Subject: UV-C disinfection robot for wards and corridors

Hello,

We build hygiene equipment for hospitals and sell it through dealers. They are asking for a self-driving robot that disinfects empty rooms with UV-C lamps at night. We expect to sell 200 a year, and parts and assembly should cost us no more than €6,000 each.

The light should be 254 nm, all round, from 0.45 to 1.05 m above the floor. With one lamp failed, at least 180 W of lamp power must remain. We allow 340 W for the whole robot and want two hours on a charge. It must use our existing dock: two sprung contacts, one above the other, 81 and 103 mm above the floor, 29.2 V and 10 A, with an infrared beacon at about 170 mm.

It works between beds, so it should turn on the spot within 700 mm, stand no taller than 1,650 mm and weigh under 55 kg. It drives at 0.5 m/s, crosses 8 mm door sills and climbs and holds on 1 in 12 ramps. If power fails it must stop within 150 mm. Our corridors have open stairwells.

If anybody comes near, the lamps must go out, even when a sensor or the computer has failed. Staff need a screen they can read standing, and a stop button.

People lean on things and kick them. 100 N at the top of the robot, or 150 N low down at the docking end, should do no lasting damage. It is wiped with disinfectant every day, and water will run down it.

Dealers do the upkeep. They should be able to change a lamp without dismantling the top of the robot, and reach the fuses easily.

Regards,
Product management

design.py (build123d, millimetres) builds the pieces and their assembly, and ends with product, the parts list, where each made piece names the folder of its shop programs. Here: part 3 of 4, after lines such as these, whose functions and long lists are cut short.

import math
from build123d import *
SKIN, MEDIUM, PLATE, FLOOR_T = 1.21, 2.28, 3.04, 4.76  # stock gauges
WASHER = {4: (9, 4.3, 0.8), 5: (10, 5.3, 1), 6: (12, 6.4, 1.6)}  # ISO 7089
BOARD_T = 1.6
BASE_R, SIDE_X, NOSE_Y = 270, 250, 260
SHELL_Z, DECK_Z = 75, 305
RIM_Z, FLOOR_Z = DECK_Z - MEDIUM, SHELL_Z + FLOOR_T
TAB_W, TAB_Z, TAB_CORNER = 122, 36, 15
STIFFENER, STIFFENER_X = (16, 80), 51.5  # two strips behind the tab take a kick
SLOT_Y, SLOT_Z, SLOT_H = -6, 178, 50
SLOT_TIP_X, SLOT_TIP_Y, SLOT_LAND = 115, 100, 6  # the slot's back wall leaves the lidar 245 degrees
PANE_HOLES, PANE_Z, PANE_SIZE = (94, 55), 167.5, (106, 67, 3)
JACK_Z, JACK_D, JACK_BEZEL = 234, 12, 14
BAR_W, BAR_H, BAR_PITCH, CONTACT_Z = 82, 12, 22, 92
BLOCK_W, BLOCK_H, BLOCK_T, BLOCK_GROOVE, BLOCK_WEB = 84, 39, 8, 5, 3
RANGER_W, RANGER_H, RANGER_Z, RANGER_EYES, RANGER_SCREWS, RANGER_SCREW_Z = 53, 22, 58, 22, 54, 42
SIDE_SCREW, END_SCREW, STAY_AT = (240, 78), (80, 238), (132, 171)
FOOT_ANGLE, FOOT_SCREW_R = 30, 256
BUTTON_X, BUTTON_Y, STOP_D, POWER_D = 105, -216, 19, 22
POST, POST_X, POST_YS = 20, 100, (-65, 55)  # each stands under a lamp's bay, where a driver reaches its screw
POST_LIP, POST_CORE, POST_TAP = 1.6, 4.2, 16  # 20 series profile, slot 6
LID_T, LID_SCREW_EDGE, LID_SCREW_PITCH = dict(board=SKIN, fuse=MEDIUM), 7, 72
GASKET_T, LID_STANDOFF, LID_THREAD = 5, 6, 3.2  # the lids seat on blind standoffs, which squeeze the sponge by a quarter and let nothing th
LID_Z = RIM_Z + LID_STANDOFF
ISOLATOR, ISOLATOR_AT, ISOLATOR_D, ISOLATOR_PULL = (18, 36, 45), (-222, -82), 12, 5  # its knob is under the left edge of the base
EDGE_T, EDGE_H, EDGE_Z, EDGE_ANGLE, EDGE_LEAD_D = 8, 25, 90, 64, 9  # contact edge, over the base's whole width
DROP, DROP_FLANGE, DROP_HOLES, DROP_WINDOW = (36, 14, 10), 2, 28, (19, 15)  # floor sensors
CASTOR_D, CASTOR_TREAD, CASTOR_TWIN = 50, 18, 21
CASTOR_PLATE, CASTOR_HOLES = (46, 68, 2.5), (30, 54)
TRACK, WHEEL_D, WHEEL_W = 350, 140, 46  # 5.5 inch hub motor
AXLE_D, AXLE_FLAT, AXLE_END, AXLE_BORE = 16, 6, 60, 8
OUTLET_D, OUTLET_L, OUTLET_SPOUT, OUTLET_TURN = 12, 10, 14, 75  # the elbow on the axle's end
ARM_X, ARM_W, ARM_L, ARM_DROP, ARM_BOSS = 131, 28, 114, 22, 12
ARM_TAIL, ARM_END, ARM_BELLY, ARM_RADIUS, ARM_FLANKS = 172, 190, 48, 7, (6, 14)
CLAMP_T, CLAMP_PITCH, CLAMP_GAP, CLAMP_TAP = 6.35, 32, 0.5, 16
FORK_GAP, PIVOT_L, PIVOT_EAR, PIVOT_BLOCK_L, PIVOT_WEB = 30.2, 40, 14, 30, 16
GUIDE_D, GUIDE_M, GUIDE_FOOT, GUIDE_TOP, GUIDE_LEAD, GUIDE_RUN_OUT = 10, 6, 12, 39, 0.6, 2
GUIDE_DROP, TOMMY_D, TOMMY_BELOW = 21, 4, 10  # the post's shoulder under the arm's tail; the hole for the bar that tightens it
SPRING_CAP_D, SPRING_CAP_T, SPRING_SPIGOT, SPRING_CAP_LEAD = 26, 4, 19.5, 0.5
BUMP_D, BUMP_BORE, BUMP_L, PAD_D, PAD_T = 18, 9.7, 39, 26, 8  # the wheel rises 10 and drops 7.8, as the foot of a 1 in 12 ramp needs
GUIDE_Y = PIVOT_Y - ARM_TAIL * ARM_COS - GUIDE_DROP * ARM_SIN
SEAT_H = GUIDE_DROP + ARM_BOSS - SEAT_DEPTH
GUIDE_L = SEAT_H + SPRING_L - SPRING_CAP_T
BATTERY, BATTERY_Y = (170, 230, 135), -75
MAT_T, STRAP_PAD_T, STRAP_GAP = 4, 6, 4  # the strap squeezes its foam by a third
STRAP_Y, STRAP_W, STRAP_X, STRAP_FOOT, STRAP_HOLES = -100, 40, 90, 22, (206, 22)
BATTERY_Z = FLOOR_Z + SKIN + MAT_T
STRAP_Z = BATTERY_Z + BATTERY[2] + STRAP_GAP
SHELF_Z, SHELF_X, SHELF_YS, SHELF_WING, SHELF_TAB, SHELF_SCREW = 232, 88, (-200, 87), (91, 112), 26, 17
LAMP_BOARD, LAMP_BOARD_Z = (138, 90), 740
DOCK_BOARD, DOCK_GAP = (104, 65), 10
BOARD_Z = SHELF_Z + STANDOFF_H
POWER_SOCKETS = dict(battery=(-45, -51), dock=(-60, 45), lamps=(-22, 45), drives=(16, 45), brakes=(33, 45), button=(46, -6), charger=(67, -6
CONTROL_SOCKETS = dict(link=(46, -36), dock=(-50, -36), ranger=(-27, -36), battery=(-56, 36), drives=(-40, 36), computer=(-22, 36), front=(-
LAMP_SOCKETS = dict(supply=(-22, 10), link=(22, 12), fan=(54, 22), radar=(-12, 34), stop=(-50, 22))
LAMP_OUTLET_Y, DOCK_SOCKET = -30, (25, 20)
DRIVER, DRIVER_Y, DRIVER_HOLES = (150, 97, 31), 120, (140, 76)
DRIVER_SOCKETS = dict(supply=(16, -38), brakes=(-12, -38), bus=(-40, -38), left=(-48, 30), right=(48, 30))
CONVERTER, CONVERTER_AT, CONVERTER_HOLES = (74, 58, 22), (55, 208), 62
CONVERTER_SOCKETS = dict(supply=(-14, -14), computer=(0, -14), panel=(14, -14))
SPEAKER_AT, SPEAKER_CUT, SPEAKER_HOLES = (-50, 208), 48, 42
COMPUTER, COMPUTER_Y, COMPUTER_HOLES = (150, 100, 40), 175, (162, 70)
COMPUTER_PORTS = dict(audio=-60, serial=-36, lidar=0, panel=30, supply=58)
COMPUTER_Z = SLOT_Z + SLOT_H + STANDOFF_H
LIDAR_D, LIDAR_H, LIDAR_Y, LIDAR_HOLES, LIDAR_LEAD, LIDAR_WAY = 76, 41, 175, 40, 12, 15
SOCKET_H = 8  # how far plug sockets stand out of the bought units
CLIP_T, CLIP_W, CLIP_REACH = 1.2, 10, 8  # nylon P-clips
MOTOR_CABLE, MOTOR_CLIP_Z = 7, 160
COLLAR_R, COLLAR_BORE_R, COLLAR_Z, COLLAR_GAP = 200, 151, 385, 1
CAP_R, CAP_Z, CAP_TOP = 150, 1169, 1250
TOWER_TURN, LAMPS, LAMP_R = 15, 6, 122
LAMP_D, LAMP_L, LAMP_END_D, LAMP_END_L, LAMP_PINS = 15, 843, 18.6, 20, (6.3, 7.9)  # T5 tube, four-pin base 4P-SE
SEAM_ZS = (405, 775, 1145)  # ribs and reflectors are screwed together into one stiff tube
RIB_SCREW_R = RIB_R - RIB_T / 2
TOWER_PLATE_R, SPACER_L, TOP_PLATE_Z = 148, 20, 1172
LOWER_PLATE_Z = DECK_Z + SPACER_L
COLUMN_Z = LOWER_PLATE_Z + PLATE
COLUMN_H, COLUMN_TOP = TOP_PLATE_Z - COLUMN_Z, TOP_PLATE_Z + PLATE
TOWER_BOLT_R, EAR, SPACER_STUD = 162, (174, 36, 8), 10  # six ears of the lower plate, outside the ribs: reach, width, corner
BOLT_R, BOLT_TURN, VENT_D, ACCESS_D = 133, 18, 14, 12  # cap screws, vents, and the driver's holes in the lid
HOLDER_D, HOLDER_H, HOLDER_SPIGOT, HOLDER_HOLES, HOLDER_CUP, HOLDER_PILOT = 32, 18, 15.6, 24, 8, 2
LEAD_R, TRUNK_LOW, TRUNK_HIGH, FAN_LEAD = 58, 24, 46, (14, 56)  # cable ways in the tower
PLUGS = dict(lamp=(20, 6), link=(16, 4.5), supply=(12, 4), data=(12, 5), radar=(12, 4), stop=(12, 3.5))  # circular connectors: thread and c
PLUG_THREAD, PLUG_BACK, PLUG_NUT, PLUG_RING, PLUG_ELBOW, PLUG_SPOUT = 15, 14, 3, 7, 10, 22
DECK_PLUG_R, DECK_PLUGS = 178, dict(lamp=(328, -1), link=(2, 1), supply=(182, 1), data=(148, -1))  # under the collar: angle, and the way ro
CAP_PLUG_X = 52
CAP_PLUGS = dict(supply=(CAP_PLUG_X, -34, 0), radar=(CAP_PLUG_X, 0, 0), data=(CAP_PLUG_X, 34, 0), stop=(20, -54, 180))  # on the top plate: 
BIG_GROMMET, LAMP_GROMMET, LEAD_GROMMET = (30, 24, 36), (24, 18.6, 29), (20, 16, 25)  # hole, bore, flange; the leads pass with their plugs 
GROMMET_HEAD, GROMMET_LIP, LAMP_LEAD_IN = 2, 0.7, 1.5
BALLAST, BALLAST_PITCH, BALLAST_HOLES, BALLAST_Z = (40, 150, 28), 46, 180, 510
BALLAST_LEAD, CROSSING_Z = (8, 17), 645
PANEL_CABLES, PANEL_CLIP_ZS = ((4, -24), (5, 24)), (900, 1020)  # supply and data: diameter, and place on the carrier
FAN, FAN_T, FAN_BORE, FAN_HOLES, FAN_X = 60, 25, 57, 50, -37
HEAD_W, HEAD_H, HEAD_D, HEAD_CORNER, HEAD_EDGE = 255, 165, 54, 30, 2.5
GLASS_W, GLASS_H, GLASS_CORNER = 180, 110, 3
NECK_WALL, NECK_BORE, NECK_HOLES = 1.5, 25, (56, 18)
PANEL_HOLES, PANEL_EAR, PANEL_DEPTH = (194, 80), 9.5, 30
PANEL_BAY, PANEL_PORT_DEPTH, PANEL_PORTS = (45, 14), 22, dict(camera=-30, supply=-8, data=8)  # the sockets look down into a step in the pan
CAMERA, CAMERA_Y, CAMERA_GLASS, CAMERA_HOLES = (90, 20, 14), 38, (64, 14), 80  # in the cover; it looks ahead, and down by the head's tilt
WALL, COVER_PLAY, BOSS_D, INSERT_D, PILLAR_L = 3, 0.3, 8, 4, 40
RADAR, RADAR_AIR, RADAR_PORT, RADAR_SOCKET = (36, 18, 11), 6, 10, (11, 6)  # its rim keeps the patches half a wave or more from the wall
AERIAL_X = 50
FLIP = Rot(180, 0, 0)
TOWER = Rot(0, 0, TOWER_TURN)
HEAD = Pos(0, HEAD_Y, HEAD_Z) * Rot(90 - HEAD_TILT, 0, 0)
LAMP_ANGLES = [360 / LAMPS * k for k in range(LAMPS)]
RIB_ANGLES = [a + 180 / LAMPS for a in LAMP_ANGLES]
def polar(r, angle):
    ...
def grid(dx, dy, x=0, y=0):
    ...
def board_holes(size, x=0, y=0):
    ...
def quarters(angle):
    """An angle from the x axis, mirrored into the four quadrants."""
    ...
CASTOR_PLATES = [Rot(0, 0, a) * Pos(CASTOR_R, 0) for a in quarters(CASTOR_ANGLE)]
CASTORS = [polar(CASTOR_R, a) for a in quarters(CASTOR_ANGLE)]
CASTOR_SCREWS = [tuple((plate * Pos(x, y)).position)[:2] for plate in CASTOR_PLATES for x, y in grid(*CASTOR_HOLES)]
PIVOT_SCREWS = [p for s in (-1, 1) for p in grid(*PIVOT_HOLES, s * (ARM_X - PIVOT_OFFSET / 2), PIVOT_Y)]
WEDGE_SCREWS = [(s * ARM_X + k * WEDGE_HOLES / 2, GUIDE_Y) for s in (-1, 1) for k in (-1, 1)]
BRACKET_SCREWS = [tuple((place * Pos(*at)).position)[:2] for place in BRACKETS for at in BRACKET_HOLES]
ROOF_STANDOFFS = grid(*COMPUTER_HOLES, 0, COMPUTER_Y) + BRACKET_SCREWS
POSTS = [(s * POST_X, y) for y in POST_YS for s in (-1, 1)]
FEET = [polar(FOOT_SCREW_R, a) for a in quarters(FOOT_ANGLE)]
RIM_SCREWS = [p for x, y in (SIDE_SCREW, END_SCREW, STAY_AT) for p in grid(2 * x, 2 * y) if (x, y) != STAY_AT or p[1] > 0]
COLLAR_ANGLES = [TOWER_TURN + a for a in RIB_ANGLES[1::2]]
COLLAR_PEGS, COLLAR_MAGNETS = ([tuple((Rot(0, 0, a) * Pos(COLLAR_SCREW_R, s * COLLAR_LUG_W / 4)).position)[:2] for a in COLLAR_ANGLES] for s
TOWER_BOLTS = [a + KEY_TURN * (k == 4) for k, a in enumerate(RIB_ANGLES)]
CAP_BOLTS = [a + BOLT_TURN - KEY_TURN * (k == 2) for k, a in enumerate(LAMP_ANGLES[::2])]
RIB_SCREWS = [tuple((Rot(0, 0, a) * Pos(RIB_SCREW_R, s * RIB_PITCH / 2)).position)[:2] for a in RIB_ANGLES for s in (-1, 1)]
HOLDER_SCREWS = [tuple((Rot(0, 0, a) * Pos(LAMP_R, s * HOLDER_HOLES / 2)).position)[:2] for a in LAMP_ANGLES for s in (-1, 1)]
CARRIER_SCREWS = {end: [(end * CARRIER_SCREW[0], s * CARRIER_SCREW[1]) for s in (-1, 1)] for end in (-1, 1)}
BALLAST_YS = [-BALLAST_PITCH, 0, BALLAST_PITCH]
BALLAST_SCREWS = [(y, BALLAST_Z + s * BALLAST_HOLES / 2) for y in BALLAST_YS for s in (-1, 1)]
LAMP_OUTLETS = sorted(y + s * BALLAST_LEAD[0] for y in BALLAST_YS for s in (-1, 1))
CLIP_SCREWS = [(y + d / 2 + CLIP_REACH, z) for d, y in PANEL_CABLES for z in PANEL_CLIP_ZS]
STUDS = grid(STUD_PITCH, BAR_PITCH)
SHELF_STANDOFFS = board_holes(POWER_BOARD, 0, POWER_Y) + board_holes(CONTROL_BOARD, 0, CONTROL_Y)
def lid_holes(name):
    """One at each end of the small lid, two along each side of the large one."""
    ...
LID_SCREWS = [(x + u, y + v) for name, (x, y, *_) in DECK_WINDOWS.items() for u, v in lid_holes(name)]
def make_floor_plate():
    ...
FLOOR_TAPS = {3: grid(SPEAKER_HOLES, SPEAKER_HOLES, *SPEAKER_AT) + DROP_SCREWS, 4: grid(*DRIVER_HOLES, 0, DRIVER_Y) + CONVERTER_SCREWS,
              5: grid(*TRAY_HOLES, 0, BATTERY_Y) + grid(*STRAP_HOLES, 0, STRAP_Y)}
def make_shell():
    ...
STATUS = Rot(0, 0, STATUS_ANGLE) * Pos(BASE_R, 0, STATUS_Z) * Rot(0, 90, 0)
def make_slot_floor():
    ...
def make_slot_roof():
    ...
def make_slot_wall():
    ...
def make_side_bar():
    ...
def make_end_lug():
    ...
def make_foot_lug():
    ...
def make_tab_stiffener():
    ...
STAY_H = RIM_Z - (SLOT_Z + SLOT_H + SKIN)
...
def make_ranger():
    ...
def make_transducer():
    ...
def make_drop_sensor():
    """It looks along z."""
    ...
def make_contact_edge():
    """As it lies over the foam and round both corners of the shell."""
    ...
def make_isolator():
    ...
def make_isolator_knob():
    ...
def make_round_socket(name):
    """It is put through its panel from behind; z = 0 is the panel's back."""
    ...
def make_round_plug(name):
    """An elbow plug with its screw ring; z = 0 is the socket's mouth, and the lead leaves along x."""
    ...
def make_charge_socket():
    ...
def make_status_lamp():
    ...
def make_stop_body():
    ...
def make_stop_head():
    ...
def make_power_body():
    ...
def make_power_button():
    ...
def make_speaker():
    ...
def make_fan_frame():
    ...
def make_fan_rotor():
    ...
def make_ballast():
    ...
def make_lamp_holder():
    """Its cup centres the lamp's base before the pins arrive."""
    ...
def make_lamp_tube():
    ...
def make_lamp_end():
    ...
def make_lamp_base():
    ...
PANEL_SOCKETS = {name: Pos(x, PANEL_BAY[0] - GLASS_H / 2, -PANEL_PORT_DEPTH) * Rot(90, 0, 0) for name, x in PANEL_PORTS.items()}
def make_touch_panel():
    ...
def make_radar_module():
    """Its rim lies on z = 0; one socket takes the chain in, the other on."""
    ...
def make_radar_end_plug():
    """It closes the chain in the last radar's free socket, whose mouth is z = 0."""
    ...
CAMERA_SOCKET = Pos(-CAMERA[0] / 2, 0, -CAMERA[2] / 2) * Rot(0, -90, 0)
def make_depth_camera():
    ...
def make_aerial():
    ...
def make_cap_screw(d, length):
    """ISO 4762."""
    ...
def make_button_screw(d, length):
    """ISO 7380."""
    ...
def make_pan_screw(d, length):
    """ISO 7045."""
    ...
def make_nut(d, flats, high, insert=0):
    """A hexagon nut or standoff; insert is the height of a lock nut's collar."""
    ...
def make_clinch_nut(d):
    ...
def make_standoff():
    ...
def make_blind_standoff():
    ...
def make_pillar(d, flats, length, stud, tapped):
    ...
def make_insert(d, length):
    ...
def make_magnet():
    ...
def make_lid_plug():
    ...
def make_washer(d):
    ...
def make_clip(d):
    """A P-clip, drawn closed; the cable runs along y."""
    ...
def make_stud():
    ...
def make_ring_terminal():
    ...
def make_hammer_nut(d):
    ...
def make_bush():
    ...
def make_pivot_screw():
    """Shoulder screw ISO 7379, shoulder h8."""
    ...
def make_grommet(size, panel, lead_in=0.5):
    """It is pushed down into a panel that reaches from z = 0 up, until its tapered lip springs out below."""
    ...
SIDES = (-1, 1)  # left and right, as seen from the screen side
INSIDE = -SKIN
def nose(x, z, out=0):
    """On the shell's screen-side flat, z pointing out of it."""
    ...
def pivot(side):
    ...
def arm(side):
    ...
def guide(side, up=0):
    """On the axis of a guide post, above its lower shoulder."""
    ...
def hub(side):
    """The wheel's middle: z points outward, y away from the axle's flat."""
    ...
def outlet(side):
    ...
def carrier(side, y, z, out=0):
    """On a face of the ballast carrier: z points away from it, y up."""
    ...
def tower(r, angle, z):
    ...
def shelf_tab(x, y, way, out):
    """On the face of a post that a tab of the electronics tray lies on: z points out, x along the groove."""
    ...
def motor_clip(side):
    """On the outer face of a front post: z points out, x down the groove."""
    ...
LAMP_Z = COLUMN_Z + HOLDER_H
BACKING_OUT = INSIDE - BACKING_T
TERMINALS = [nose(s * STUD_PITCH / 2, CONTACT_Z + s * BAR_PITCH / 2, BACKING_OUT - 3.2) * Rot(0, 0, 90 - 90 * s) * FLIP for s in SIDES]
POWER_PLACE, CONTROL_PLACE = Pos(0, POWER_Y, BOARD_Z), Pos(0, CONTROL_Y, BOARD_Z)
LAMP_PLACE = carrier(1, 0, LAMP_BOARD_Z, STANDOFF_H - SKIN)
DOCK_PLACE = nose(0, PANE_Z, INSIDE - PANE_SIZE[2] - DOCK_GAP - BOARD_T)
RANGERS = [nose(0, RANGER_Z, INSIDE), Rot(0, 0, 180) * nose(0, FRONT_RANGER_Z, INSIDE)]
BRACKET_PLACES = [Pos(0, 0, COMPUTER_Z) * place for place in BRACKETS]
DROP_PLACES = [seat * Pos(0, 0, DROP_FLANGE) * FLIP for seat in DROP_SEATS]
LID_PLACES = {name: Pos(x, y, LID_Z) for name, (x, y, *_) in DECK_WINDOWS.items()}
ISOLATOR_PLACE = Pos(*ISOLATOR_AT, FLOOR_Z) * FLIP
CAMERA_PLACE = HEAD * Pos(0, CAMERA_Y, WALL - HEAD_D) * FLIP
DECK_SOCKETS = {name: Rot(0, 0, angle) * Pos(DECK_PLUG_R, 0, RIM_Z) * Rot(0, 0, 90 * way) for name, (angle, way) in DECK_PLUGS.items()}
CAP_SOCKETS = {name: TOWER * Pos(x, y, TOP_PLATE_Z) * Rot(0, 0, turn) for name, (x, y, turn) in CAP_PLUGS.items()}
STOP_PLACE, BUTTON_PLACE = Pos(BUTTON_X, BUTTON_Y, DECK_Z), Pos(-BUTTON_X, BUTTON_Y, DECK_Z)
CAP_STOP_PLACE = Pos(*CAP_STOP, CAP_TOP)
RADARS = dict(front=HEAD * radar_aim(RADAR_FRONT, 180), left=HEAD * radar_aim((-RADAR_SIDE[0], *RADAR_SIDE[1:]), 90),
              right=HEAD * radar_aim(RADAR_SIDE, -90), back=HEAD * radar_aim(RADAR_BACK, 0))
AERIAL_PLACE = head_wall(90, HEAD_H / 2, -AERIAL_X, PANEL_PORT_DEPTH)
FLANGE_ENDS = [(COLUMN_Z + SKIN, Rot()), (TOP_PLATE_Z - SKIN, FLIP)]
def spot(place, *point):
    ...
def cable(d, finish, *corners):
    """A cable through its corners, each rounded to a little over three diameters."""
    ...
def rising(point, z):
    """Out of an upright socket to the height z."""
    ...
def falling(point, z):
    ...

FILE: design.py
def harness():
    power = {name: spot(POWER_PLACE, *at, BOARD_T + 1) for name, at in POWER_SOCKETS.items()}
    control = {name: spot(CONTROL_PLACE, *at, BOARD_T + 1) for name, at in CONTROL_SOCKETS.items()}
    driver = {name: Vector(x, DRIVER_Y + y, FLOOR_Z + DRIVER[2] + 3) for name, (x, y) in DRIVER_SOCKETS.items()}
    converter = {name: Vector(CONVERTER_AT[0] + x, CONVERTER_AT[1] + y, FLOOR_Z + CONVERTER[2] + 3) for name, (x, y) in CONVERTER_SOCKETS.items()}
    port = {name: Vector(x, COMPUTER_Y - COMPUTER[1] / 2 - 3, COMPUTER_Z + COMPUTER[2] / 2) for name, x in COMPUTER_PORTS.items()}
    battery = {name: spot(Pos(0, BATTERY_Y, BATTERY_Z) * place, 0, 0, 3) for name, place in BATTERY_SOCKETS.items()}
    panel = {name: spot(HEAD * place, 0, 0, 3) for name, place in PANEL_SOCKETS.items()}
    under_deck, under_top = ({name: spot(place, 0, 0, -PLUG_BACK) for name, place in sockets.items()} for sockets in (DECK_SOCKETS, CAP_SOCKETS))
    riser_y, port_z, thick = driver["supply"].Y, port["audio"].Z, {name: d for name, (_, d) in PLUGS.items()}
    black, red, grey, blue, white = (f"{colour} plastic" for colour in ("black", "red", "grey", "blue", "white"))

    def column(x, y, z):
        return spot(TOWER, x, y, z)

    def in_head(*points):
        return [spot(HEAD, *p) for p in points]

    def riser(x, top, bottom):
        """Down behind the slot's wall."""
        return (x, riser_y, top), (x, riser_y, bottom)

    def lamp_socket(name):
        """From the run beside the carrier into a socket of the lamp board."""
        u, v = LAMP_SOCKETS[name]
        return column(TRUNK_HIGH, u, LAMP_BOARD_Z + v), spot(LAMP_PLACE, u, v, BOARD_T + 1)

    def spout(place, more=0):
        return spot(place, PLUG_SPOUT + more, 0, PLUG_THREAD + PLUG_ELBOW)

    def trunk(name, dx, dy, x, y):
        """From its plug on the deck in under the lower plate, up through the grommet, and out past the ballasts."""
        angle, way = DECK_PLUGS[name]
        low = LID_Z + SKIN + 3.5
        return (spout(DECK_SOCKETS[name]), spout(DECK_SOCKETS[name], 12), (*polar(DECK_PLUG_R - 4, angle + 26 * way), low), (*polar(LEAD_R, angle + 26 * way), low),
                column(TRUNK_LOW + dx, dy, low), column(TRUNK_LOW + dx, dy, COLUMN_Z + 25), column(x, y, COLUMN_Z + 75))

    def clipped(name, k):
        """From the deck past ballasts and lamp board, through the clips on the carrier, to the top plate."""
        (d, y), side = PANEL_CABLES[k], SIDES[k]
        x, lane = SKIN / 2 + CLIP_T + d / 2, (38, 5.5 * side)
        return (*trunk(name, -4.5, 4 * side, *lane), column(*lane, LAMP_BOARD_Z + 60), column(x, y, PANEL_CLIP_ZS[0] - 30), column(x, y, PANEL_CLIP_ZS[1] + 30), *falling(under_top[name], TOP_PLATE_Z - 60))

    def neck(name, out, far, z, above):
        """From its plug on the top plate, round a loop that lets the cap be lifted until the plug is reached, and up the neck."""
        return spout(CAP_SOCKETS[name]), spout(CAP_SOCKETS[name], out - CAP_PLUG_X - PLUG_SPOUT), column(out, far, z), column(above[0], far, z), column(*above, z), column(*above, CAP_TOP + 25)

    def chin(x, depth):
        return spot(HEAD, x, -HEAD_H / 2 - 15, -depth)

    def radar(name, side, straight=21):
        """Into one of a radar's sockets."""
        return [spot(RADARS[name], side * RADAR_PORT, 0, RADAR[2] + z) for z in (straight, 3)]

    poles = [spot(ISOLATOR_PLACE, 0, s * ISOLATOR[1] / 4, -ISOLATOR[2] - 10) for s in SIDES]
    lidar, camera = Vector(0, LIDAR_Y - LIDAR_D / 2 - 2, SLOT_Z + LIDAR_LEAD), spot(CAMERA_PLACE * CAMERA_SOCKET, 0, 0, 3)
    dock, jack, edge = spot(DOCK_PLACE, *DOCK_SOCKET, -1), spot(nose(0, JACK_Z), 0, 0, -18), Vector(0, NOSE_Y - 4, EDGE_Z)
    ranger, front = (spot(place, 0, 2, -RANGER_DEPTH - 3) for place in RANGERS)
    minus, plus = (battery["power"] + Vector(0, 0, 4 * s) for s in (1, -1))
    lines = [
        # in the base
        cable(6, black, minus, minus - Vector(30, 0, 0), (-118, power["battery"].Y, 273), *falling(power["battery"] - Vector(3.6, 0, 0), 273)),
        cable(6, red, plus, plus - Vector(60, 0, 0), *falling(poles[1], plus.Z)),
        cable(6, red, *rising(poles[0], 284), (-125, power["battery"].Y, 284), *falling(power["battery"] + Vector(3.6, 0, 0), 284)),
        cable(3, grey, battery["gauge"], battery["gauge"] - Vector(40, 0, 0), (-128, -120, 250), (-128, control["battery"].Y, 275), *falling(control["battery"], 275)),
        cable(7, red, *rising(power["drives"], 279), *falling(driver["supply"], 279)),
        cable(3, black, *rising(power["brakes"], 290), *falling(driver["brakes"], 290)),
        cable(thick["lamp"], red, *rising(power["lamps"], 289), (-22, -128, 289), (70, -128, 289), (110, -100, 264), *falling(under_deck["lamp"], 264)),
        cable(3.5, black, spot(STOP_PLACE, 0, 0, -34), spot(STOP_PLACE, 0, 0, -52), (195, -140, 250), (110, -135, 275), *falling(power["stop"], 275)),
        cable(4, black, spot(BUTTON_PLACE, 0, 0, -34), spot(BUTTON_PLACE, 0, 0, -54), (-190, -150, 251), (-90, -141, 280), *falling(power["button"], 280)),
        cable(4, red, jack, jack + Vector(0, 24, 0), (0, jack.Y + 24, 290), *falling(power["charger"], 290)),
        cable(4, red, *rising(power["converter"], 275), *riser(41, 275, 140), *falling(converter["supply"], 140)),
        cable(5, grey, *rising(power["link"], 266), *falling(control["link"], 266)),
        cable(4, grey, *rising(control["drives"], 268), *falling(driver["bus"], 268)),
        cable(4, grey, *rising(control["computer"], 275), (-25, 65, 275), (port["serial"].X, 98, port_z), port["serial"]),
        cable(3, black, *rising(control["status"], 275), (72, 76, 275), (130, 84, 275), spot(STATUS, 0, 0, -18)),
        cable(3, grey, *rising(control["dock"], 272), (32, -140, 272), (32, -210, 272), (32, -210, dock.Z + 18), (dock.X, -226, dock.Z), dock),
        cable(3, grey, *rising(control["ranger"], 266), (-96, -95, 266), (-96, -205, 266), (-96, -205, 140), (-38, -214, 120), (0, -222, 95), (0, -222, ranger.Z), ranger),
        cable(3, grey, *rising(control["front"], 266), *riser(-22, 266, front.Z), (0, 200, front.Z), front),
        cable(3, black, *rising(control["edge"], 261), (8, 55, 261), *riser(-30, 261, 126), (-30, 172, 126), (edge.X, 195, edge.Z), edge),
        cable(thick["link"], grey, *rising(control["tower"], 266), *falling(under_deck["link"], 266)),
        cable(4, black, *rising(converter["computer"], 164), *riser(port["supply"].X, 164, port_z), port["supply"]),
        cable(thick["supply"], black, *rising(converter["panel"], 170), *riser(68, 170, 296), (-90, 74, 296), (-160, 50, 268), *falling(under_deck["supply"], 268)),
        cable(thick["data"], blue, port["panel"], (port["panel"].X, 96, port_z), (port["panel"].X, 96, 292), (-80, 96, 292), (-112, 94, 266), *falling(under_deck["data"], 266)),
        cable(4, black, lidar, *riser(0, lidar.Z, port_z), port["lidar"]),
        cable(3, black, *rising(Vector(*SPEAKER_AT, SHELL_Z + 32), 165), *riser(port["audio"].X, 165, port_z), port["audio"]),
        # in the column
        cable(thick["lamp"], red, *trunk("lamp", 3, -5.5, TRUNK_HIGH, LAMP_SOCKETS["supply"][0]), *lamp_socket("supply")),
        cable(thick["link"], grey, *trunk("link", 3, 5.5, TRUNK_HIGH, LAMP_SOCKETS["link"][0]), *lamp_socket("link")),
        cable(thick["supply"], black, *clipped("supply", 0)),
        cable(thick["data"], blue, *clipped("data", 1)),
        cable(thick["radar"], grey, *lamp_socket("radar")[::-1], column(TRUNK_HIGH, LAMP_SOCKETS["radar"][0], 900), *falling(under_top["radar"], TOP_PLATE_Z - 60)),
        cable(thick["stop"], black, *lamp_socket("stop")[::-1], column(TRUNK_HIGH, LAMP_SOCKETS["stop"][0], 900), *falling(under_top["stop"], TOP_PLATE_Z - 60)),
        # in cap and head
        cable(thick["stop"], black, spout(CAP_SOCKETS["stop"]), spout(CAP_SOCKETS["stop"], 64), column(-66, -80, 1197), *falling(spot(CAP_STOP_PLACE, 0, 0, -34), 1197)),
        cable(thick["supply"], black, *neck("supply", 90, -74, 1221, (-4, -4)), chin(-5, 25), *in_head((-5, -65, -25), (PANEL_PORTS["supply"], -45, -PANEL_PORT_DEPTH)), panel["supply"]),
        cable(thick["data"], blue, *neck("data", 92, 74, 1228, (4, 4)), chin(5, 25), *in_head((5, -65, -25), (PANEL_PORTS["data"], -45, -PANEL_PORT_DEPTH)), panel["data"]),
        cable(thick["radar"], grey, *neck("radar", 100, -82, 1231, (5, -5)), chin(0, 34), *in_head((0, -40, -36), (-56, -40, -36)), *radar("front", -1)),
        cable(3, grey, *radar("front", 1, 16)[::-1], *in_head((-78, -36, -42)), *radar("left", 1)),
        cable(3, grey, *radar("left", -1, 16)[::-1], *in_head((-94, 24, -42), (0, 14, -42), (94, 24, -42)), *radar("right", 1, 16)),
        cable(3, grey, *radar("right", -1)[::-1], *in_head((88, -14, -38), (88, -35, -20)), *radar("back", 1)),
        cable(3, black, camera, *in_head((-66, CAMERA_Y, -44), (-66, -52, -44), (PANEL_PORTS["camera"], -52, -PANEL_PORT_DEPTH)), panel["camera"]),
        cable(1.2, black, spot(HEAD, AERIAL_X, GLASS_H / 2, -PANEL_PORT_DEPTH), spot(AERIAL_PLACE, 0, 0, 0.8)),
    ]
    for side, finish in zip(SIDES, (black, red)):
        way = (*lamp_socket("fan")[::-1], column(TRUNK_HIGH, LAMP_SOCKETS["fan"][0], 900), column(*FAN_LEAD, TOP_PLATE_Z - 40), column(*FAN_LEAD, COLUMN_TOP + 23), column(FAN_X, FAN_LEAD[1], COLUMN_TOP + 23), column(FAN_X, FAN / 2, COLUMN_TOP + 23))
        lines.append(cable(1.4, finish, *[p + column(side * 0.8, side * 0.8, 0) for p in way]))
    for side, ahead, behind, high in zip(SIDES, DROP_PLACES, DROP_PLACES[2:], (285, 268)):
        pin = Vector(4 * side, 0, 0)
        lines.append(cable(3, grey, *rising(control["drop"] + pin, high), (side * 70, 78, high), (side * 110, 80, 262), (side * 165, 78, 262), spot(ahead, 0, 0, -22), spot(ahead, 0, 0, -3)))
        lines.append(cable(3, grey, *rising(control["rear"] + pin, 262), (side * 70, -66, 262), (side * 108, -108, 256), (side * 108, -190, 225), *falling(spot(behind, 0, 0, -3), 150)))
    for side, name in zip(SIDES, ("left", "right")):  # a free bow of eight diameters' radius takes the arm's travel
        clip, start = spot(motor_clip(side), 0, 0, CLIP_T + MOTOR_CABLE / 2), outlet(side) * Pos(0, OUTLET_SPOUT, -OUTLET_L)
        line = cable(MOTOR_CABLE, black, clip - Vector(0, 12, 0), clip + Vector(0, 30, 0), (clip.X, driver[name].Y, 148), *falling(driver[name], 148))
        line["through"].insert(0, [f"{name} arm", [round(v, 2) for v in start.position], [round(v, 4) for v in start.y_axis.direction]])
        line["through"].insert(1, ["frame", [round(start.position.X + side * 2, 2), -23, 112], [0, 0, 1]])
        lines.append(line)
    for side, terminal, finish in zip(SIDES, TERMINALS, (black, red)):
        end, out = spot(terminal, 21, 0, 3), spot(terminal, 40, 0, 3)
        pad, high = power["dock"] + Vector(side * 2.5, 0, 0), 268 + 4 * side
        lines.append(cable(4, finish, end, out, (side * 78, -222, 135), (side * 78, -222, high), (side * 80, -112 + 8 * side, high), *falling(pad, high)))
    for angle in LAMP_ANGLES:
        x, y = polar(LEAD_R, angle)
        side, y_ballast = (1 if x > 0 else -1), BALLAST_PITCH * round(y / BALLAST_PITCH)
        ballast = carrier(side, y_ballast, BALLAST_Z)
        lead, way = spot(ballast, 0, -BALLAST[1] / 2 - 3, BALLAST_LEAD[1]), y_ballast + side * BALLAST_LEAD[0]
        low = LID_Z + SKIN + 2.5
        lines.append(cable(4, white, *rising(lead, lead.Z - 25), column(x, y, COLUMN_Z + 25), column(x, y, low), tower(LAMP_R, angle, low).position, tower(LAMP_R, angle, COLUMN_Z - HOLDER_PILOT).position))
        feed, pad = spot(ballast, BALLAST_LEAD[0], BALLAST[1] / 2 + 3, BALLAST_LEAD[1]), spot(LAMP_PLACE, way, LAMP_OUTLET_Y, BOARD_T + 3)
        lines.append(cable(3.5, red, *rising(feed, CROSSING_Z - 20 * (side > 0)), *falling(pad, CROSSING_Z + 20 * (side > 0))))
    return lines


if __name__ == "__main__":
    m3x6, m3x8 = make_pan_screw(3, 6), make_button_screw(3, 8)
    m4x8, m4x10, m5x8, m5x10, m5x16 = (make_button_screw(*size) for size in ((4, 8), (4, 10), (5, 8), (5, 10), (5, 16)))
    nut4, lock4, lock5, lock6 = make_nut(4, 7, 3.2), make_nut(4, 7, 3.2, 1.8), make_nut(5, 8, 4.7, 1.5), make_nut(6, 10, 5.2, 1.8)
    clinch4, clinch5, clinch6, standoff = make_clinch_nut(4), make_clinch_nut(5), make_clinch_nut(6), make_standoff()

    def each(part, places):
        return [place * part for place in places]

    def standing(points, z, turn=Rot()):
        return [Pos(x, y, z) * turn for x, y in points]

    def in_tower(points, z, turn=Rot()):
        return [TOWER * place for place in standing(points, z, turn)]

    def in_head(z):
        return [HEAD * place for place in standing(grid(*PANEL_HOLES), z, FLIP)]

    hubs, arms = [hub(s) for s in SIDES], [arm(s) for s in SIDES]
    brakes = [h * Pos(0, 0, WHEEL_W / 2) for h in hubs]
    castor_axles = [Pos(x, y, SHELL_Z) * Pos(CASTOR_AXLE) * Rot(0, 90, 0) for x, y in CASTORS]
    bearings = [h * Pos(0, 0, z) for h in hubs for z in (-SEAT_OUT, SEAT_IN)]
    tabs = [(s * POST_X, y, way) for y, way in SHELF_TABS for s in SIDES]
    lamps = [tower(LAMP_R, a, LAMP_Z) for a in LAMP_ANGLES]
    stays = [(s * STAY_AT[0], STAY_AT[1]) for s in SIDES]
    post_screws = [motor_clip(s) * Pos(MOTOR_CABLE / 2 + CLIP_REACH, 0) for s in SIDES]
    clip_screws = [carrier(1, y, z) for y, z in CLIP_SCREWS]
    ties = [HEAD * CLAMP_SEAT * tie for tie in TIES]
    clamps = [a * Pos(0, -ARM_L, -ARM_DROP - AXLE_FLAT - CLAMP_T) for a in arms]
    sockets = {name: [(places[name], panel) for places, panel in ((DECK_SOCKETS, MEDIUM), (CAP_SOCKETS, PLATE)) if name in places] for name in PLUGS}

    def guides(up):
        return [guide(s, up) for s in SIDES]

    def round_sockets(name):
        return each(make_round_socket(name), [place for place, _ in sockets[name]])

    def round_nuts(name):
        return each(make_nut(PLUGS[name][0], PLUGS[name][0] + 3, PLUG_NUT), [place * Pos(0, 0, panel) for place, panel in sockets[name]])

    def round_plugs(name):
        return each(make_round_plug(name), [place * Pos(0, 0, PLUG_THREAD) for place, _ in sockets[name]])

    assembly = Compound(children=[
        Pos(0, 0, SHELL_Z) * make_floor_plate(),  # Floor plate-1
        *each(make_castor_plate(), [Pos(0, 0, SHELL_Z) * p for p in CASTOR_PLATES]),  # Castor plate
        *each(make_castor_fork(), standing(CASTORS, SHELL_Z)),  # Castor fork
        *each(make_castor_hubs(), castor_axles),  # Castor hub
        *each(make_castor_tyre(), [p * Pos(0, 0, s * CASTOR_TWIN / 2) for p in castor_axles for s in SIDES]),  # Castor tyre
        *each(make_cap_screw(5, 14), standing(CASTOR_SCREWS, FLOOR_Z)),  # Castor screw
        *each(lock5, standing(CASTOR_SCREWS, SHELL_Z - CASTOR_PLATE[2], FLIP)),  # Castor nut
        *each(make_pivot_block(), [pivot(s) * Rot(0, 0, 90 - 90 * s) * FLIP for s in SIDES]),  # Pivot block
        *each(make_cap_screw(5, 12), standing(PIVOT_SCREWS, FLOOR_Z)),  # Block screw
        *each(make_swing_arm(), arms),  # Swing arm
        *each(make_bush(), [p * Rot(0, 90 * s, 0) * Pos(0, 0, ARM_W / 2) for p in arms for s in SIDES]),  # Pivot bush
        *each(make_pivot_screw(), [pivot(s) * Rot(0, 90 * s, 0) * Pos(0, 0, -FORK_GAP / 2) for s in SIDES]),  # Pivot screw
        *each(make_axle_clamp(), clamps),  # Axle clamp
        *each(make_cap_screw(6, 20), [p * Pos(0, s * CLAMP_PITCH / 2) * FLIP for p in clamps for s in SIDES]),  # Clamp screw
        *each(make_motor_axle(), hubs),  # Motor axle
        *each(make_motor_stator(), hubs),  # Motor stator
        *each(make_motor_winding(), hubs),  # Motor winding
        *each(make_encoder_board(), [h * Pos(0, 0, -SEAT_IN - BOARD_T) for h in hubs]),  # Encoder board
        *each(make_bearing_inner(), bearings),  # Motor bearing inner
        *each(make_bearing_outer(), bearings),  # Motor bearing outer
        *each(make_motor_magnets(), hubs),  # Motor magnets
        *each(make_motor_drum(), hubs),  # Motor drum
        *each(make_motor_cover(), hubs),  # Motor cover
        *each(make_encoder_ring(), [h * Pos(0, 0, 4 - WHEEL_W / 2) for h in hubs]),  # Encoder ring
        *each(make_motor_tyre(), hubs),  # Drive tyre
        *each(make_brake_disc(), brakes),  # Brake disc
        *each(make_brake_magnet(), brakes),  # Brake magnet
        *each(make_brake_cap(), brakes),  # Brake cap
        *each(make_motor_outlet(), [outlet(s) for s in SIDES]),  # Motor outlet
        *each(make_guide_wedge(), standing([(s * ARM_X, GUIDE_Y) for s in SIDES], FLOOR_Z)),  # Guide wedge
        *each(make_cap_screw(5, 14), standing(WEDGE_SCREWS, SHELL_Z, FLIP)),  # Wedge screw
        *each(make_rebound_pad(), guides(0)),  # Rebound pad
        *each(make_guide_post(), guides(0)),  # Guide post
        *each(make_spring(), guides(SEAT_H)),  # Spring
        *each(make_bump_stop(), guides(GUIDE_L - BUMP_L)),  # Bump stop
        *each(make_spring_cap(), guides(GUIDE_L)),  # Spring cap
        *each(lock6, guides(GUIDE_L + 2 * SPRING_CAP_T)),  # Spring nut
        Pos(0, DRIVER_Y, FLOOR_Z) * make_motor_driver(),  # Motor driver-1
        Pos(*CONVERTER_AT, FLOOR_Z) * make_converter(),  # Converter-1
        *each(m4x8, standing(FLOOR_TAPS[4], FLOOR_Z + 3)),  # Unit screw
        Pos(*SPEAKER_AT, SHELL_Z) * FLIP * make_speaker(),  # Loudspeaker-1
        *each(m3x6, standing(FLOOR_TAPS[3][:4], SHELL_Z - 1, FLIP)),  # Speaker screw
        *each(make_drop_sensor(), DROP_PLACES),  # Drop sensor
        *each(m3x6, [p * Pos(s * DROP_HOLES / 2, 0) * FLIP for p in DROP_PLACES for s in SIDES]),  # Drop sensor screw
        *each(make_sensor_bracket(), BRACKET_PLACES),  # Sensor bracket
        *each(m3x6, standing(BRACKET_SCREWS, COMPUTER_Z + MEDIUM)),  # Bracket screw
        ISOLATOR_PLACE * make_isolator(),  # Isolator-1
        ISOLATOR_PLACE * make_isolator_knob(),  # Isolator knob-1
        ISOLATOR_PLACE * Pos(0, 0, FLOOR_T) * make_nut(ISOLATOR_D, 16, 3),  # Isolator nut-1
        Pos(0, BATTERY_Y, FLOOR_Z) * make_battery_tray(),  # Battery tray-1
        *each(make_button_screw(5, 6), standing(FLOOR_TAPS[5][:4], FLOOR_Z + SKIN)),  # Tray screw
        Pos(0, BATTERY_Y, FLOOR_Z + SKIN) * make_battery_mat(),  # Battery mat-1
        Pos(0, BATTERY_Y, BATTERY_Z) * make_battery(),  # Battery-1
        Pos(0, STRAP_Y, STRAP_Z - STRAP_PAD_T) * make_strap_pad(),  # Strap pad-1
        Pos(0, STRAP_Y, FLOOR_Z) * make_battery_strap(),  # Battery strap-1
        *each(m5x8, standing(FLOOR_TAPS[5][4:], FLOOR_Z + MEDIUM)),  # Strap screw
        *each(make_post(), standing(POSTS, FLOOR_Z)),  # Post
        *each(m5x16, standing(POSTS, SHELL_Z, FLIP)),  # Post foot screw
        *each(make_hammer_nut(4), [p * Pos(0, 0, -POST_LIP) for p in post_screws]),  # Clip hammer nut
        *each(make_clip(MOTOR_CABLE), [motor_clip(s) for s in SIDES]),  # Motor clip
        *each(make_washer(4), [p * Pos(0, 0, 2 * CLIP_T) for p in post_screws + clip_screws]),  # Clip washer
        *each(m4x8, [p * Pos(0, 0, 2 * CLIP_T + WASHER[4][2]) for p in post_screws]),  # Motor clip screw
        *each(make_hammer_nut(5), [shelf_tab(*tab, -POST_LIP) for tab in tabs]),  # Hammer nut
        Pos(0, 0, SHELF_Z) * make_electronics_tray(),  # Electronics tray-1
        *each(make_washer(5), [shelf_tab(*tab, MEDIUM) for tab in tabs]),  # Tab washer
        *each(m5x8, [shelf_tab(*tab, MEDIUM + WASHER[5][2]) for tab in tabs]),  # Tab screw
        *each(standoff, standing(SHELF_STANDOFFS, SHELF_Z)),  # Tray standoff
        POWER_PLACE * make_power_board(),  # Power board-1
        CONTROL_PLACE * make_control_board(),  # Control board-1
        *each(m3x6, standing(SHELF_STANDOFFS, BOARD_Z + BOARD_T)),  # Board screw
        Pos(0, 0, 0) * make_shell(),  # Shell-1
        Pos(0, 0, SLOT_Z - SKIN) * make_slot_floor(),  # Slot floor-1
        Pos(0, 0, SLOT_Z) * make_slot_wall(),  # Slot wall-1
        Pos(0, 0, SLOT_Z + SLOT_H) * make_slot_roof(),  # Slot roof-1
        *each(make_deck_stay(), [Pos(s * STAY_AT[0], STAY_AT[1], RIM_Z - STAY_H) * Rot(0, 0, 90 - 90 * s) for s in SIDES]),  # Deck stay
        *each(clinch6, standing(stays, RIM_Z - SKIN, FLIP)),  # Stay nut
        *each(make_side_bar(), [Pos(0, 0, RIM_Z - PLATE) * Rot(0, 0, a) for a in (180, 0)]),  # Side bar
        *each(make_end_lug(), [Pos(0, 0, RIM_Z - PLATE / 2) * Rot(x, 0, z) * Pos(0, 0, -PLATE / 2) for x, z in ((0, 180), (180, 0), (180, 180), (0, 0))]),  # End lug
        *each(clinch6, standing(RIM_SCREWS[:8], RIM_Z - PLATE, FLIP)),  # Rim nut
        *each(make_foot_lug(), [Pos(0, 0, FLOOR_Z) * Rot(0, 0, a) for a in quarters(FOOT_ANGLE)]),  # Foot lug
        *each(clinch5, standing(FEET, FLOOR_Z + PLATE)),  # Foot nut
        *each(make_washer(5), standing(FEET, SHELL_Z, FLIP)),  # Foot washer
        *each(make_button_screw(5, 12), standing(FEET, SHELL_Z - WASHER[5][2], FLIP)),  # Foot screw
        *each(make_tab_stiffener(), [nose(s * STIFFENER_X, TAB_Z + TAB_CORNER + STIFFENER[1] / 2, INSIDE - PLATE) for s in SIDES]),  # Tab stiffener
        *each(standoff, standing(ROOF_STANDOFFS, SLOT_Z + SLOT_H)),  # Roof standoff
        Pos(0, COMPUTER_Y, COMPUTER_Z) * make_computer(),  # Navigation computer-1
        *each(m3x6, standing(grid(*COMPUTER_HOLES, 0, COMPUTER_Y), COMPUTER_Z + 2)),  # Computer screw
        Pos(0, LIDAR_Y, SLOT_Z) * make_lidar(),  # Lidar-1
        *each(m3x6, standing(grid(LIDAR_HOLES, LIDAR_HOLES, 0, LIDAR_Y), SLOT_Z - SKIN, FLIP)),  # Lidar screw
        Pos(0, SLOT_TIP_Y, SLOT_Z + LIDAR_WAY) * Rot(90, 0, 0) * make_grommet(LEAD_GROMMET, SKIN),  # Lidar grommet-1
        nose(0, PANE_Z, INSIDE - PANE_SIZE[2]) * make_window_pane(),  # Window pane-1
        *each(m3x8, [nose(x, z) for x, z in grid(*PANE_HOLES, 0, PANE_Z)]),  # Window screw
        *each(make_nut(3, 5.5, DOCK_GAP), [DOCK_PLACE * Pos(x, y, BOARD_T) for x, y in grid(*PANE_HOLES)]),  # Dock standoff
        DOCK_PLACE * make_dock_board(),  # Dock board-1
        *each(m3x6, [DOCK_PLACE * Pos(x, y) * FLIP for x, y in grid(*PANE_HOLES)]),  # Dock screw

        nose(0, CONTACT_Z) * make_contact_block(),  # Contact block-1
        *each(make_contact_bar(), [nose(0, CONTACT_Z + s * BAR_PITCH / 2, BLOCK_T) for s in SIDES]),  # Contact bar
        *each(make_stud(), [nose(x, CONTACT_Z + z, BLOCK_T) * FLIP for x, z in STUDS]),  # Contact stud
        nose(0, CONTACT_Z, BACKING_OUT) * make_contact_backing(),  # Contact backing-1
        *each(nut4, [nose(x, CONTACT_Z + z, BACKING_OUT) * FLIP for x, z in STUDS]),  # Contact nut
        *each(make_ring_terminal(), TERMINALS),  # Ring terminal
        *each(nut4, [t * Pos(0, 0, 1) for t in TERMINALS]),  # Terminal nut
        *each(make_ranger(), RANGERS),  # Ultrasonic ranger
        *each(make_transducer(), [p * Pos(s * RANGER_EYES / 2, 0, SKIN - 3) for p in RANGERS for s in SIDES]),  # Transducer
        *each(m3x8, [p * Pos(s * RANGER_SCREWS / 2, RANGER_SCREW_Z - RANGER_Z, SKIN) for p in RANGERS for s in SIDES]),  # Ranger screw
        *each(make_bumper_foam(), [Pos(0, 0, EDGE_Z) * Rot(0, a, 0) for a in (180, 0)]),  # Bumper foam
        Pos(0, 0, EDGE_Z) * make_contact_edge(),  # Contact edge-1
        nose(0, JACK_Z) * make_charge_socket(),  # Charge socket-1
        nose(0, JACK_Z, INSIDE) * FLIP * make_nut(JACK_D, 14, 2.5),  # Socket nut-1
        STATUS * make_status_lamp(),  # Status lamp-1
        STATUS * Pos(0, 0, INSIDE - 0.06) * FLIP * make_nut(8, 10, 2),  # Status nut-1
        Pos(0, 0, RIM_Z) * make_deck(),  # Deck-1
        *each(clinch6, [tower(TOWER_BOLT_R, a, RIM_Z) * FLIP for a in TOWER_BOLTS]),  # Deck nut
        *each(make_blind_standoff(), standing(LID_SCREWS, RIM_Z)),  # Lid standoff
        LID_PLACES["board"] * make_board_lid(),  # Board lid-1
        LID_PLACES["board"] * Pos(0, 0, -GASKET_T) * make_board_gasket(),  # Board gasket-1
        LID_PLACES["fuse"] * make_fuse_lid(),  # Fuse lid-1
        LID_PLACES["fuse"] * Pos(0, 0, -GASKET_T) * make_fuse_gasket(),  # Fuse gasket-1
        *each(make_pan_screw(3, 4), [LID_PLACES["board"] * p for p in standing(lid_holes("board"), LID_T["board"])]),  # Board lid screw
        *each(make_pan_screw(3, 5), [LID_PLACES["fuse"] * p for p in standing(lid_holes("fuse"), LID_T["fuse"])]),  # Fuse lid screw
        *round_sockets("lamp"),  # Lamp connector
        *round_nuts("lamp"),  # Lamp connector nut
        *round_plugs("lamp"),  # Lamp plug
        *round_sockets("link"),  # Link connector
        *round_nuts("link"),  # Link connector nut
        *round_plugs("link"),  # Link plug
        *round_sockets("supply"),  # Supply connector
        *round_nuts("supply"),  # Supply connector nut
        *round_plugs("supply"),  # Supply plug
        *round_sockets("data"),  # Data connector
        *round_nuts("data"),  # Data connector nut
        *round_plugs("data"),  # Data plug
        *round_sockets("radar"),  # Radar connector
        *round_nuts("radar"),  # Radar connector nut
        *round_plugs("radar"),  # Radar plug
        *round_sockets("stop"),  # Stop connector
        *round_nuts("stop"),  # Stop connector nut
        *round_plugs("stop"),  # Stop plug
        *each(make_stop_body(), [STOP_PLACE, CAP_STOP_PLACE]),  # Stop switch
        *each(make_stop_head(), [STOP_PLACE, CAP_STOP_PLACE]),  # Stop button
        *each(make_nut(STOP_D, 22, 3), [STOP_PLACE * Pos(0, 0, -MEDIUM) * FLIP, CAP_STOP_PLACE * Pos(0, 0, -PLATE) * FLIP]),  # Stop nut
        BUTTON_PLACE * make_power_body(),  # Power switch-1
        BUTTON_PLACE * make_power_button(),  # Power button-1
        BUTTON_PLACE * Pos(0, 0, -MEDIUM) * FLIP * make_nut(POWER_D, 25, 3),  # Power nut-1
        *each(make_pan_screw(6, 10), standing(RIM_SCREWS, DECK_Z)),  # Rim screw
        *each(m5x16, standing(POSTS, DECK_Z)),  # Post head screw
        Pos(0, 0, DECK_Z + COLLAR_GAP) * make_collar_band(),  # Collar band-1
        Pos(0, 0, COLLAR_Z - SKIN) * make_collar_ring(),  # Collar ring-1
        *each(make_collar_lug(), [Pos(0, 0, DECK_Z) * Rot(0, 0, a) for a in COLLAR_ANGLES]),  # Collar lug
        *each(make_magnet(), standing(COLLAR_MAGNETS, DECK_Z)),  # Collar magnet
        *each(clinch4, standing(COLLAR_PEGS, RIM_Z, FLIP)),  # Collar nut
        *each(make_cap_screw(4, 6), standing(COLLAR_PEGS, DECK_Z)),  # Collar screw
        *each(make_pillar(6, 10, SPACER_L, SPACER_STUD, 10), [tower(TOWER_BOLT_R, a, DECK_Z) for a in TOWER_BOLTS]),  # Tower spacer
        *each(make_washer(6), [tower(TOWER_BOLT_R, a, COLUMN_Z) for a in TOWER_BOLTS]),  # Tower washer
        *each(make_cap_screw(6, 12), [tower(TOWER_BOLT_R, a, COLUMN_Z + WASHER[6][2]) for a in TOWER_BOLTS]),  # Tower bolt
        tower(0, 0, LOWER_PLATE_Z) * make_lower_plate(),  # Lower plate-1
        tower(TRUNK_LOW, 0, LOWER_PLATE_Z) * make_grommet(BIG_GROMMET, PLATE),  # Trunk grommet-1
        *each(make_grommet(LEAD_GROMMET, PLATE), [tower(LEAD_R, a, LOWER_PLATE_Z) for a in LAMP_ANGLES] + in_tower([FAN_LEAD], TOP_PLATE_Z)),  # Lead grommet
        *each(make_lamp_holder(), [tower(LAMP_R, a, COLUMN_Z) for a in LAMP_ANGLES]),  # Lamp holder
        *each(make_pan_screw(3, 8), in_tower(HOLDER_SCREWS, LOWER_PLATE_Z, FLIP)),  # Holder screw
        tower(0, 0, COLUMN_Z) * make_ballast_carrier(),  # Ballast carrier-1
        *each(clinch4, [p for end, (z, turn) in zip(SIDES, FLANGE_ENDS) for p in in_tower(CARRIER_SCREWS[end], z, turn)]),  # Carrier nut
        *each(make_grommet(LEAD_GROMMET, SKIN), [carrier(1, y, CROSSING_Z, -SKIN) for y in LAMP_OUTLETS[::2]]),  # Carrier grommet
        *each(standoff, [carrier(1, y, z, -SKIN) for y, z in board_holes(LAMP_BOARD, 0, LAMP_BOARD_Z)]),  # Carrier standoff
        *each(make_ballast(), [carrier(s, y, BALLAST_Z) for s in SIDES for y in BALLAST_YS]),  # Ballast
        *each(m4x10, [carrier(1, y, z, 1.5) for y, z in BALLAST_SCREWS]),  # Ballast screw
        *each(lock4, [carrier(-1, y, z, 1.5) for y, z in BALLAST_SCREWS]),  # Ballast nut
        *each(make_clip(PANEL_CABLES[0][0]), [carrier(1, PANEL_CABLES[0][1], z) for z in PANEL_CLIP_ZS]),  # Supply clip
        *each(make_clip(PANEL_CABLES[1][0]), [carrier(1, PANEL_CABLES[1][1], z) for z in PANEL_CLIP_ZS]),  # Data clip
        *each(m4x10, [p * Pos(0, 0, 2 * CLIP_T + WASHER[4][2]) for p in clip_screws]),  # Clip screw
        *each(lock4, [p * Pos(0, 0, -SKIN) * FLIP for p in clip_screws]),  # Clip nut
        LAMP_PLACE * make_lamp_board(),  # Lamp board-1
        *each(m3x6, [LAMP_PLACE * Pos(x, y, BOARD_T) for x, y in board_holes(LAMP_BOARD)]),  # Lamp board screw
        *each(make_reflector(), [tower(0, a, COLUMN_Z) for a in LAMP_ANGLES]),  # Reflector
        *each(m3x8, [tower(0, a, 0) * seam(s, z) for a in LAMP_ANGLES for s in SIDES for z in SEAM_ZS]),  # Seam screw
        *each(make_rib(), [tower(RIB_SCREW_R, a, COLUMN_Z) for a in RIB_ANGLES]),  # Rib
        tower(0, 0, TOP_PLATE_Z) * make_top_plate(),  # Top plate-1
        *each(make_button_screw(4, 12), in_tower(RIB_SCREWS, LOWER_PLATE_Z, FLIP) + in_tower(RIB_SCREWS, COLUMN_TOP)),  # Rib screw
        *each(m4x8, in_tower(CARRIER_SCREWS[-1], LOWER_PLATE_Z, FLIP) + in_tower(CARRIER_SCREWS[1], COLUMN_TOP)),  # Carrier screw
        tower(FAN_X, 0, COLUMN_TOP) * make_fan_frame(),  # Fan frame-1
        tower(FAN_X, 0, COLUMN_TOP) * make_fan_rotor(),  # Fan rotor-1
        *each(make_button_screw(4, 35), in_tower(grid(FAN_HOLES, FAN_HOLES, FAN_X), COLUMN_TOP + FAN_T)),  # Fan screw
        *each(lock4, in_tower(grid(FAN_HOLES, FAN_HOLES, FAN_X), TOP_PLATE_Z, FLIP)),  # Fan nut
        *each(make_grommet(LAMP_GROMMET, PLATE, LAMP_LEAD_IN), [tower(LAMP_R, a, TOP_PLATE_Z) for a in LAMP_ANGLES]),  # Lamp grommet
        *each(make_lamp_base(), lamps),  # Lamp base
        *each(make_lamp_tube(), [p * Pos(0, 0, LAMP_END_L / 2) for p in lamps]),  # UV tube
        *each(make_lamp_end(), [p * Pos(0, 0, LAMP_L) * FLIP for p in lamps]),  # Lamp end
        Pos(0, 0, CAP_Z) * make_cap_band(),  # Cap band-1
        Pos(0, 0, CAP_TOP - PLATE) * make_cap_lid(),  # Cap lid-1
        *each(make_cap_lug(), [tower(0, a, COLUMN_TOP) for a in CAP_BOLTS]),  # Cap lug
        *each(clinch4, [tower(BOLT_R, a, TOP_PLATE_Z) * FLIP for a in CAP_BOLTS]),  # Cap nut
        *each(m4x10, [tower(BOLT_R, a, COLUMN_TOP + PLATE) for a in CAP_BOLTS]),  # Cap screw
        *each(make_lid_plug(), [tower(BOLT_R, a, CAP_TOP) for a in CAP_BOLTS]),  # Lid plug
        Pos(0, 0, CAP_TOP) * make_neck(),  # Neck-1
        Pos(0, 0, CAP_TOP) * make_neck_foot(),  # Neck foot-1
        NECK_TOP * Pos(0, 0, -PLATE) * make_neck_flange(),  # Neck flange-1
        *each(clinch5, standing(grid(*NECK_HOLES), CAP_TOP + PLATE) + [NECK_TOP * p for p in standing(grid(*NECK_HOLES), -PLATE, FLIP)]),  # Neck nut
        *each(m5x10, standing(grid(*NECK_HOLES), CAP_TOP - PLATE, FLIP)),  # Neck screw
        HEAD * make_head_shell(),  # Head shell-1
        HEAD * CLAMP_SEAT * make_neck_clamp(),  # Neck clamp-1
        *each(clinch4, [p * Pos(0, 0, -PLATE) * FLIP for p in ties]),  # Tie nut
        *each(make_button_screw(5, 12), [NECK_TOP * p for p in standing(grid(*NECK_HOLES), WALL + PLATE)]),  # Head screw
        *each(make_insert(3, 5), in_head(-PANEL_EAR)),  # Head insert
        HEAD * make_touch_panel(),  # Touch panel-1
        *each(make_pillar(3, 5.5, PILLAR_L, 6, 8), in_head(WALL + PILLAR_L - HEAD_D)),  # Cover pillar
        *each(make_radar_module(), RADARS.values()),  # Presence radar
        RADARS["back"] * Pos(-RADAR_PORT, 0, RADAR[2] + SOCKET_H) * make_radar_end_plug(),  # Radar end plug-1
        HEAD * make_front_radar_seat(),  # Front radar seat-1
        HEAD * make_left_radar_seat(),  # Left radar seat-1
        HEAD * make_right_radar_seat(),  # Right radar seat-1
        *each(make_insert(3, 5), [HEAD * p for p in standing(CRADLE_SCREWS, WALL - HEAD_D, FLIP)]),  # Radar seat insert
        *each(m3x8, [HEAD * p for p in standing(CRADLE_SCREWS, -HEAD_D, FLIP)]),  # Radar seat screw
        AERIAL_PLACE * make_aerial(),  # Aerial-1
        HEAD * Pos(0, 0, -HEAD_D) * make_head_cover(),  # Head cover-1
        CAMERA_PLACE * make_depth_camera(),  # Depth camera-1
        *each(m3x8, [CAMERA_PLACE * Pos(s * CAMERA_HOLES / 2, 0, WALL) for s in SIDES]),  # Camera screw
        *each(m3x8, in_head(-HEAD_D)),  # Cover screw
        *each(m4x10, [p * Pos(0, 0, WALL) for p in ties]),  # Tie screw
    ])

    # ============================================================ the product
    WHITE, X, Y, Z = "#dcdcd2 paint", Vector(1, 0, 0), Vector(0, 1, 0), Vector(0, 0, 1)
    MOTOR = "hub servo motor 5.5 inch, 24 V 150 W, 3.5 N m rated, 7 N m peak, with sealed 6003 bearings, 4096-count encoder and spring-applied brake 3.2 N m, 24 V 7 W, with release screw"
    CASTOR = "twin-wheel swivel castor 50 x 18, ball race, plate 68 x 46, 50 kg"
    LAMP = "UV-C germicidal lamp T5 15 x 843, 40 W, 254 nm, four-pin ceramic base"
    STOP = "emergency stop button 19 mm, 32 mm head, twist release, 2 NC, 5 A"
    POWER = "latching push button 22 mm, stainless, 5 A, with a blue light for 24 V"
    RANGER = "ultrasonic ranger module, two transducers, 5 V 10 mA, UART"
    JACK = "DC panel socket 5.5 x 2.5, M12, 5 A"
    STATUS_LAMP = "red LED indicator for an 8 mm hole, 24 V 15 mA"
    COOLER = "axial fan 60 x 60 x 25, 24 V 2 W, 38 m3/h"
    BREAKER = "push-pull circuit breaker 40 A, 32 V DC, M12 bushing"
    ROUND = dict(lamp="M20, 2 poles, 20 A", link="M16, 12 poles, 2 A", supply="M12, T-coded, 4 A", data="M12, D-coded, Ethernet", radar="M12, A-coded, 6 poles, 2 A", stop="M12, B-coded, 5 poles, 4 A")

    def made(name, material, finish, **more):
        return {name: {"folder": name.lower().replace(" ", "_"), "material": material, "finish": finish, **more}}

    def unit(name, bought, material, finish, grams, **more):
        return {name: {"bought": bought, "material": material, "finish": finish, "grams": grams, **more}}

    def stock(bought, *names, **more):
        return {name: {"bought": bought, **more} for name in names}

    def thread(male, d, pitch, z0, z1, points=((0, 0),)):
        return [{"male": male, "d": d, "pitch": pitch, "from": [x, y, z0], "to": [x, y, z1]} for x, y in points]

    def n(name, *numbers):
        """Copies of a piece by their numbers."""
        return [f"{name}-{k}" for k in numbers]

    def every(name, count):
        return n(name, *range(1, count + 1))

    def put(copies, way=Z, travel=40):
        return {"put": copies if isinstance(copies, list) else [copies], "from": [round(v, 4) for v in way], "travel": travel}

    def steer(copies, *moves):
        return {"put": copies if isinstance(copies, list) else [copies], "path": [[round(v, 3) for v in move] for move in moves]}

    def group(name, *steps):
        return {"group": name, "steps": list(steps)}

    def first(*copies):
        return {"put": list(copies)}

    def nutted(copies, side, way, travel=40):
        """Pieces whose clinch nuts are first pressed in from that side."""
        return [step for copy in copies for step in (group(f"{copy} with nuts", first(copy), put(clinched[copy], side, 15)), put(f"@{copy} with nuts", way, travel))]

    def join(kind, one, *others):
        return [[other, one, kind] for other in others]

    def outward(angle):
        return Vector(polar(1, TOWER_TURN + angle))

    def connector(name):
        """A keyed panel socket with its nut, and its elbow plug."""
        d, title = PLUGS[name][0], name.title()
        socket = f"circular panel socket {ROUND[name]}, IP67, with panel seal and nut"
        return {**unit(f"{title} connector", socket, "zinc, PBT insert", "nickel", d, threads=thread(True, d, 1, 0, PLUG_THREAD)),
                **unit(f"{title} connector nut", socket, "brass", "nickel", d / 6, threads=thread(False, d, 1, 0, PLUG_NUT)),
                **unit(f"{title} plug", f"circular elbow plug {ROUND[name]}, with screw ring", "zinc, PBT insert", "black plastic", 1.5 * d, threads=thread(False, d, 1, -PLUG_RING, 0))}

    def on_deck(part):
        return [f"{name.title()} {part}-1" for name in DECK_PLUGS]

    def on_top(part):
        return [f"{name.title()} {part}-{len(sockets[name])}" for name in CAP_PLUGS]

    def through_deck(name):
        """By a hand in the deck's window, between the posts."""
        x, y, _ = DECK_SOCKETS[name].position
        return steer(f"{name.title()} connector-1", -Z * 26, Y * ((-95 if y < POST_YS[0] else -5) - y), X * -0.75 * x, Z * 60)

    def motor_fixed(k):
        return [f"{p}-{k}" for p in ("Motor axle", "Motor stator", "Motor winding", "Encoder board", "Brake magnet", "Motor outlet")] + n("Motor bearing inner", 2 * k - 1, 2 * k)

    def motor_turning(k):
        return [f"{p}-{k}" for p in ("Drive tyre", "Motor drum", "Motor magnets", "Motor cover", "Encoder ring", "Brake disc", "Brake cap")] + n("Motor bearing outer", 2 * k - 1, 2 * k)

    def castor_rolling(k):
        return n("Castor tyre", 2 * k - 1, 2 * k) + n("Castor hub", k)

    drives = list(zip((1, 2), SIDES, ("left", "right")))
    castors = list(zip((1, 2, 3, 4), CASTORS, ("rear left", "rear right", "front left", "front right")))
    seats = [(k, f"{name.title()} radar seat-1", -RADARS[name].z_axis.direction) for k, name in enumerate(("front", "left", "right"), 1)]
    droop = math.degrees(math.atan2(GUIDE_DROP - PAD_T, ARM_TAIL + PAD_D / 2))
    stop_y, stop_z = ARM_TAIL + BUMP_D / 2, GUIDE_L - BUMP_L - GUIDE_DROP
    bump = math.degrees(math.atan2(stop_z, stop_y) - math.asin((SEAT_H - GUIDE_DROP) / math.hypot(stop_y, stop_z)))
    behind_head, into_head, across_carrier = -HEAD.z_axis.direction, NECK_TOP.z_axis.direction, outward(0)
    along_arm, up_arm = arm(1).y_axis.direction, arm(1).z_axis.direction
    clinched = {**{f"Deck stay-{k}": n("Stay nut", k) for k in (1, 2)}, **{f"Side bar-{k}": n("Rim nut", k, k + 2) for k in (1, 2)}, **{f"End lug-{k}": n("Rim nut", k + 4) for k in range(1, 5)},
                **{f"Foot lug-{k}": n("Foot nut", k) for k in range(1, 5)},
                "Neck foot-1": n("Neck nut", 1, 2, 3, 4), "Neck flange-1": n("Neck nut", 5, 6, 7, 8), "Neck clamp-1": every("Tie nut", 4)}

    product = {
        "name": "Mobile UV-C disinfection robot",
        "yearly": 200,
        "pieces": {
            **made("Floor plate", "mild steel S235", "dark grey paint"),
            **{k: v for name in ("Shell", "Slot floor", "Slot roof", "Slot wall", "Deck stay", "Deck", "Collar band", "Collar ring", "Cap band", "Cap lid") for k, v in made(name, "steel DC01", WHITE).items()},
            **{k: v for name in ("Side bar", "End lug", "Foot lug", "Tab stiffener", "Collar lug", "Cap lug", "Neck", "Neck foot", "Neck flange") for k, v in made(name, "mild steel S235", WHITE).items()},
            **made("Post", "aluminium 6063-T6", "aluminium"),
            **made("Window pane", "acrylic", "#10121c plastic"),  # black, clear to infrared
            **made("Contact block", "acetal (POM)", "black plastic"),
            **made("Contact backing", "acetal (POM)", "black plastic"),
            **made("Contact bar", "copper", "#7a4c38 copper"),
            **made("Swing arm", "aluminium 6061-T6", "aluminium"),
            **made("Pivot block", "aluminium 6061-T6", "aluminium"),
            **made("Guide wedge", "aluminium 6061-T6", "aluminium"),
            **made("Axle clamp", "mild steel S235", "zinc steel"),
            **made("Guide post", "free-cutting steel 11SMnPb30", "zinc steel", threads=thread(True, GUIDE_M, 1, -GUIDE_RUN_OUT, -GUIDE_FOOT) + thread(True, GUIDE_M, 1, GUIDE_L + GUIDE_RUN_OUT, GUIDE_L + GUIDE_TOP)),
            **made("Spring cap", "aluminium 6061-T6", "aluminium"),
            **made("Spring", "spring steel", "blackened steel"),
            **made("Bump stop", "rubber NR", "black rubber"),
            **made("Rebound pad", "rubber NR", "black rubber"),
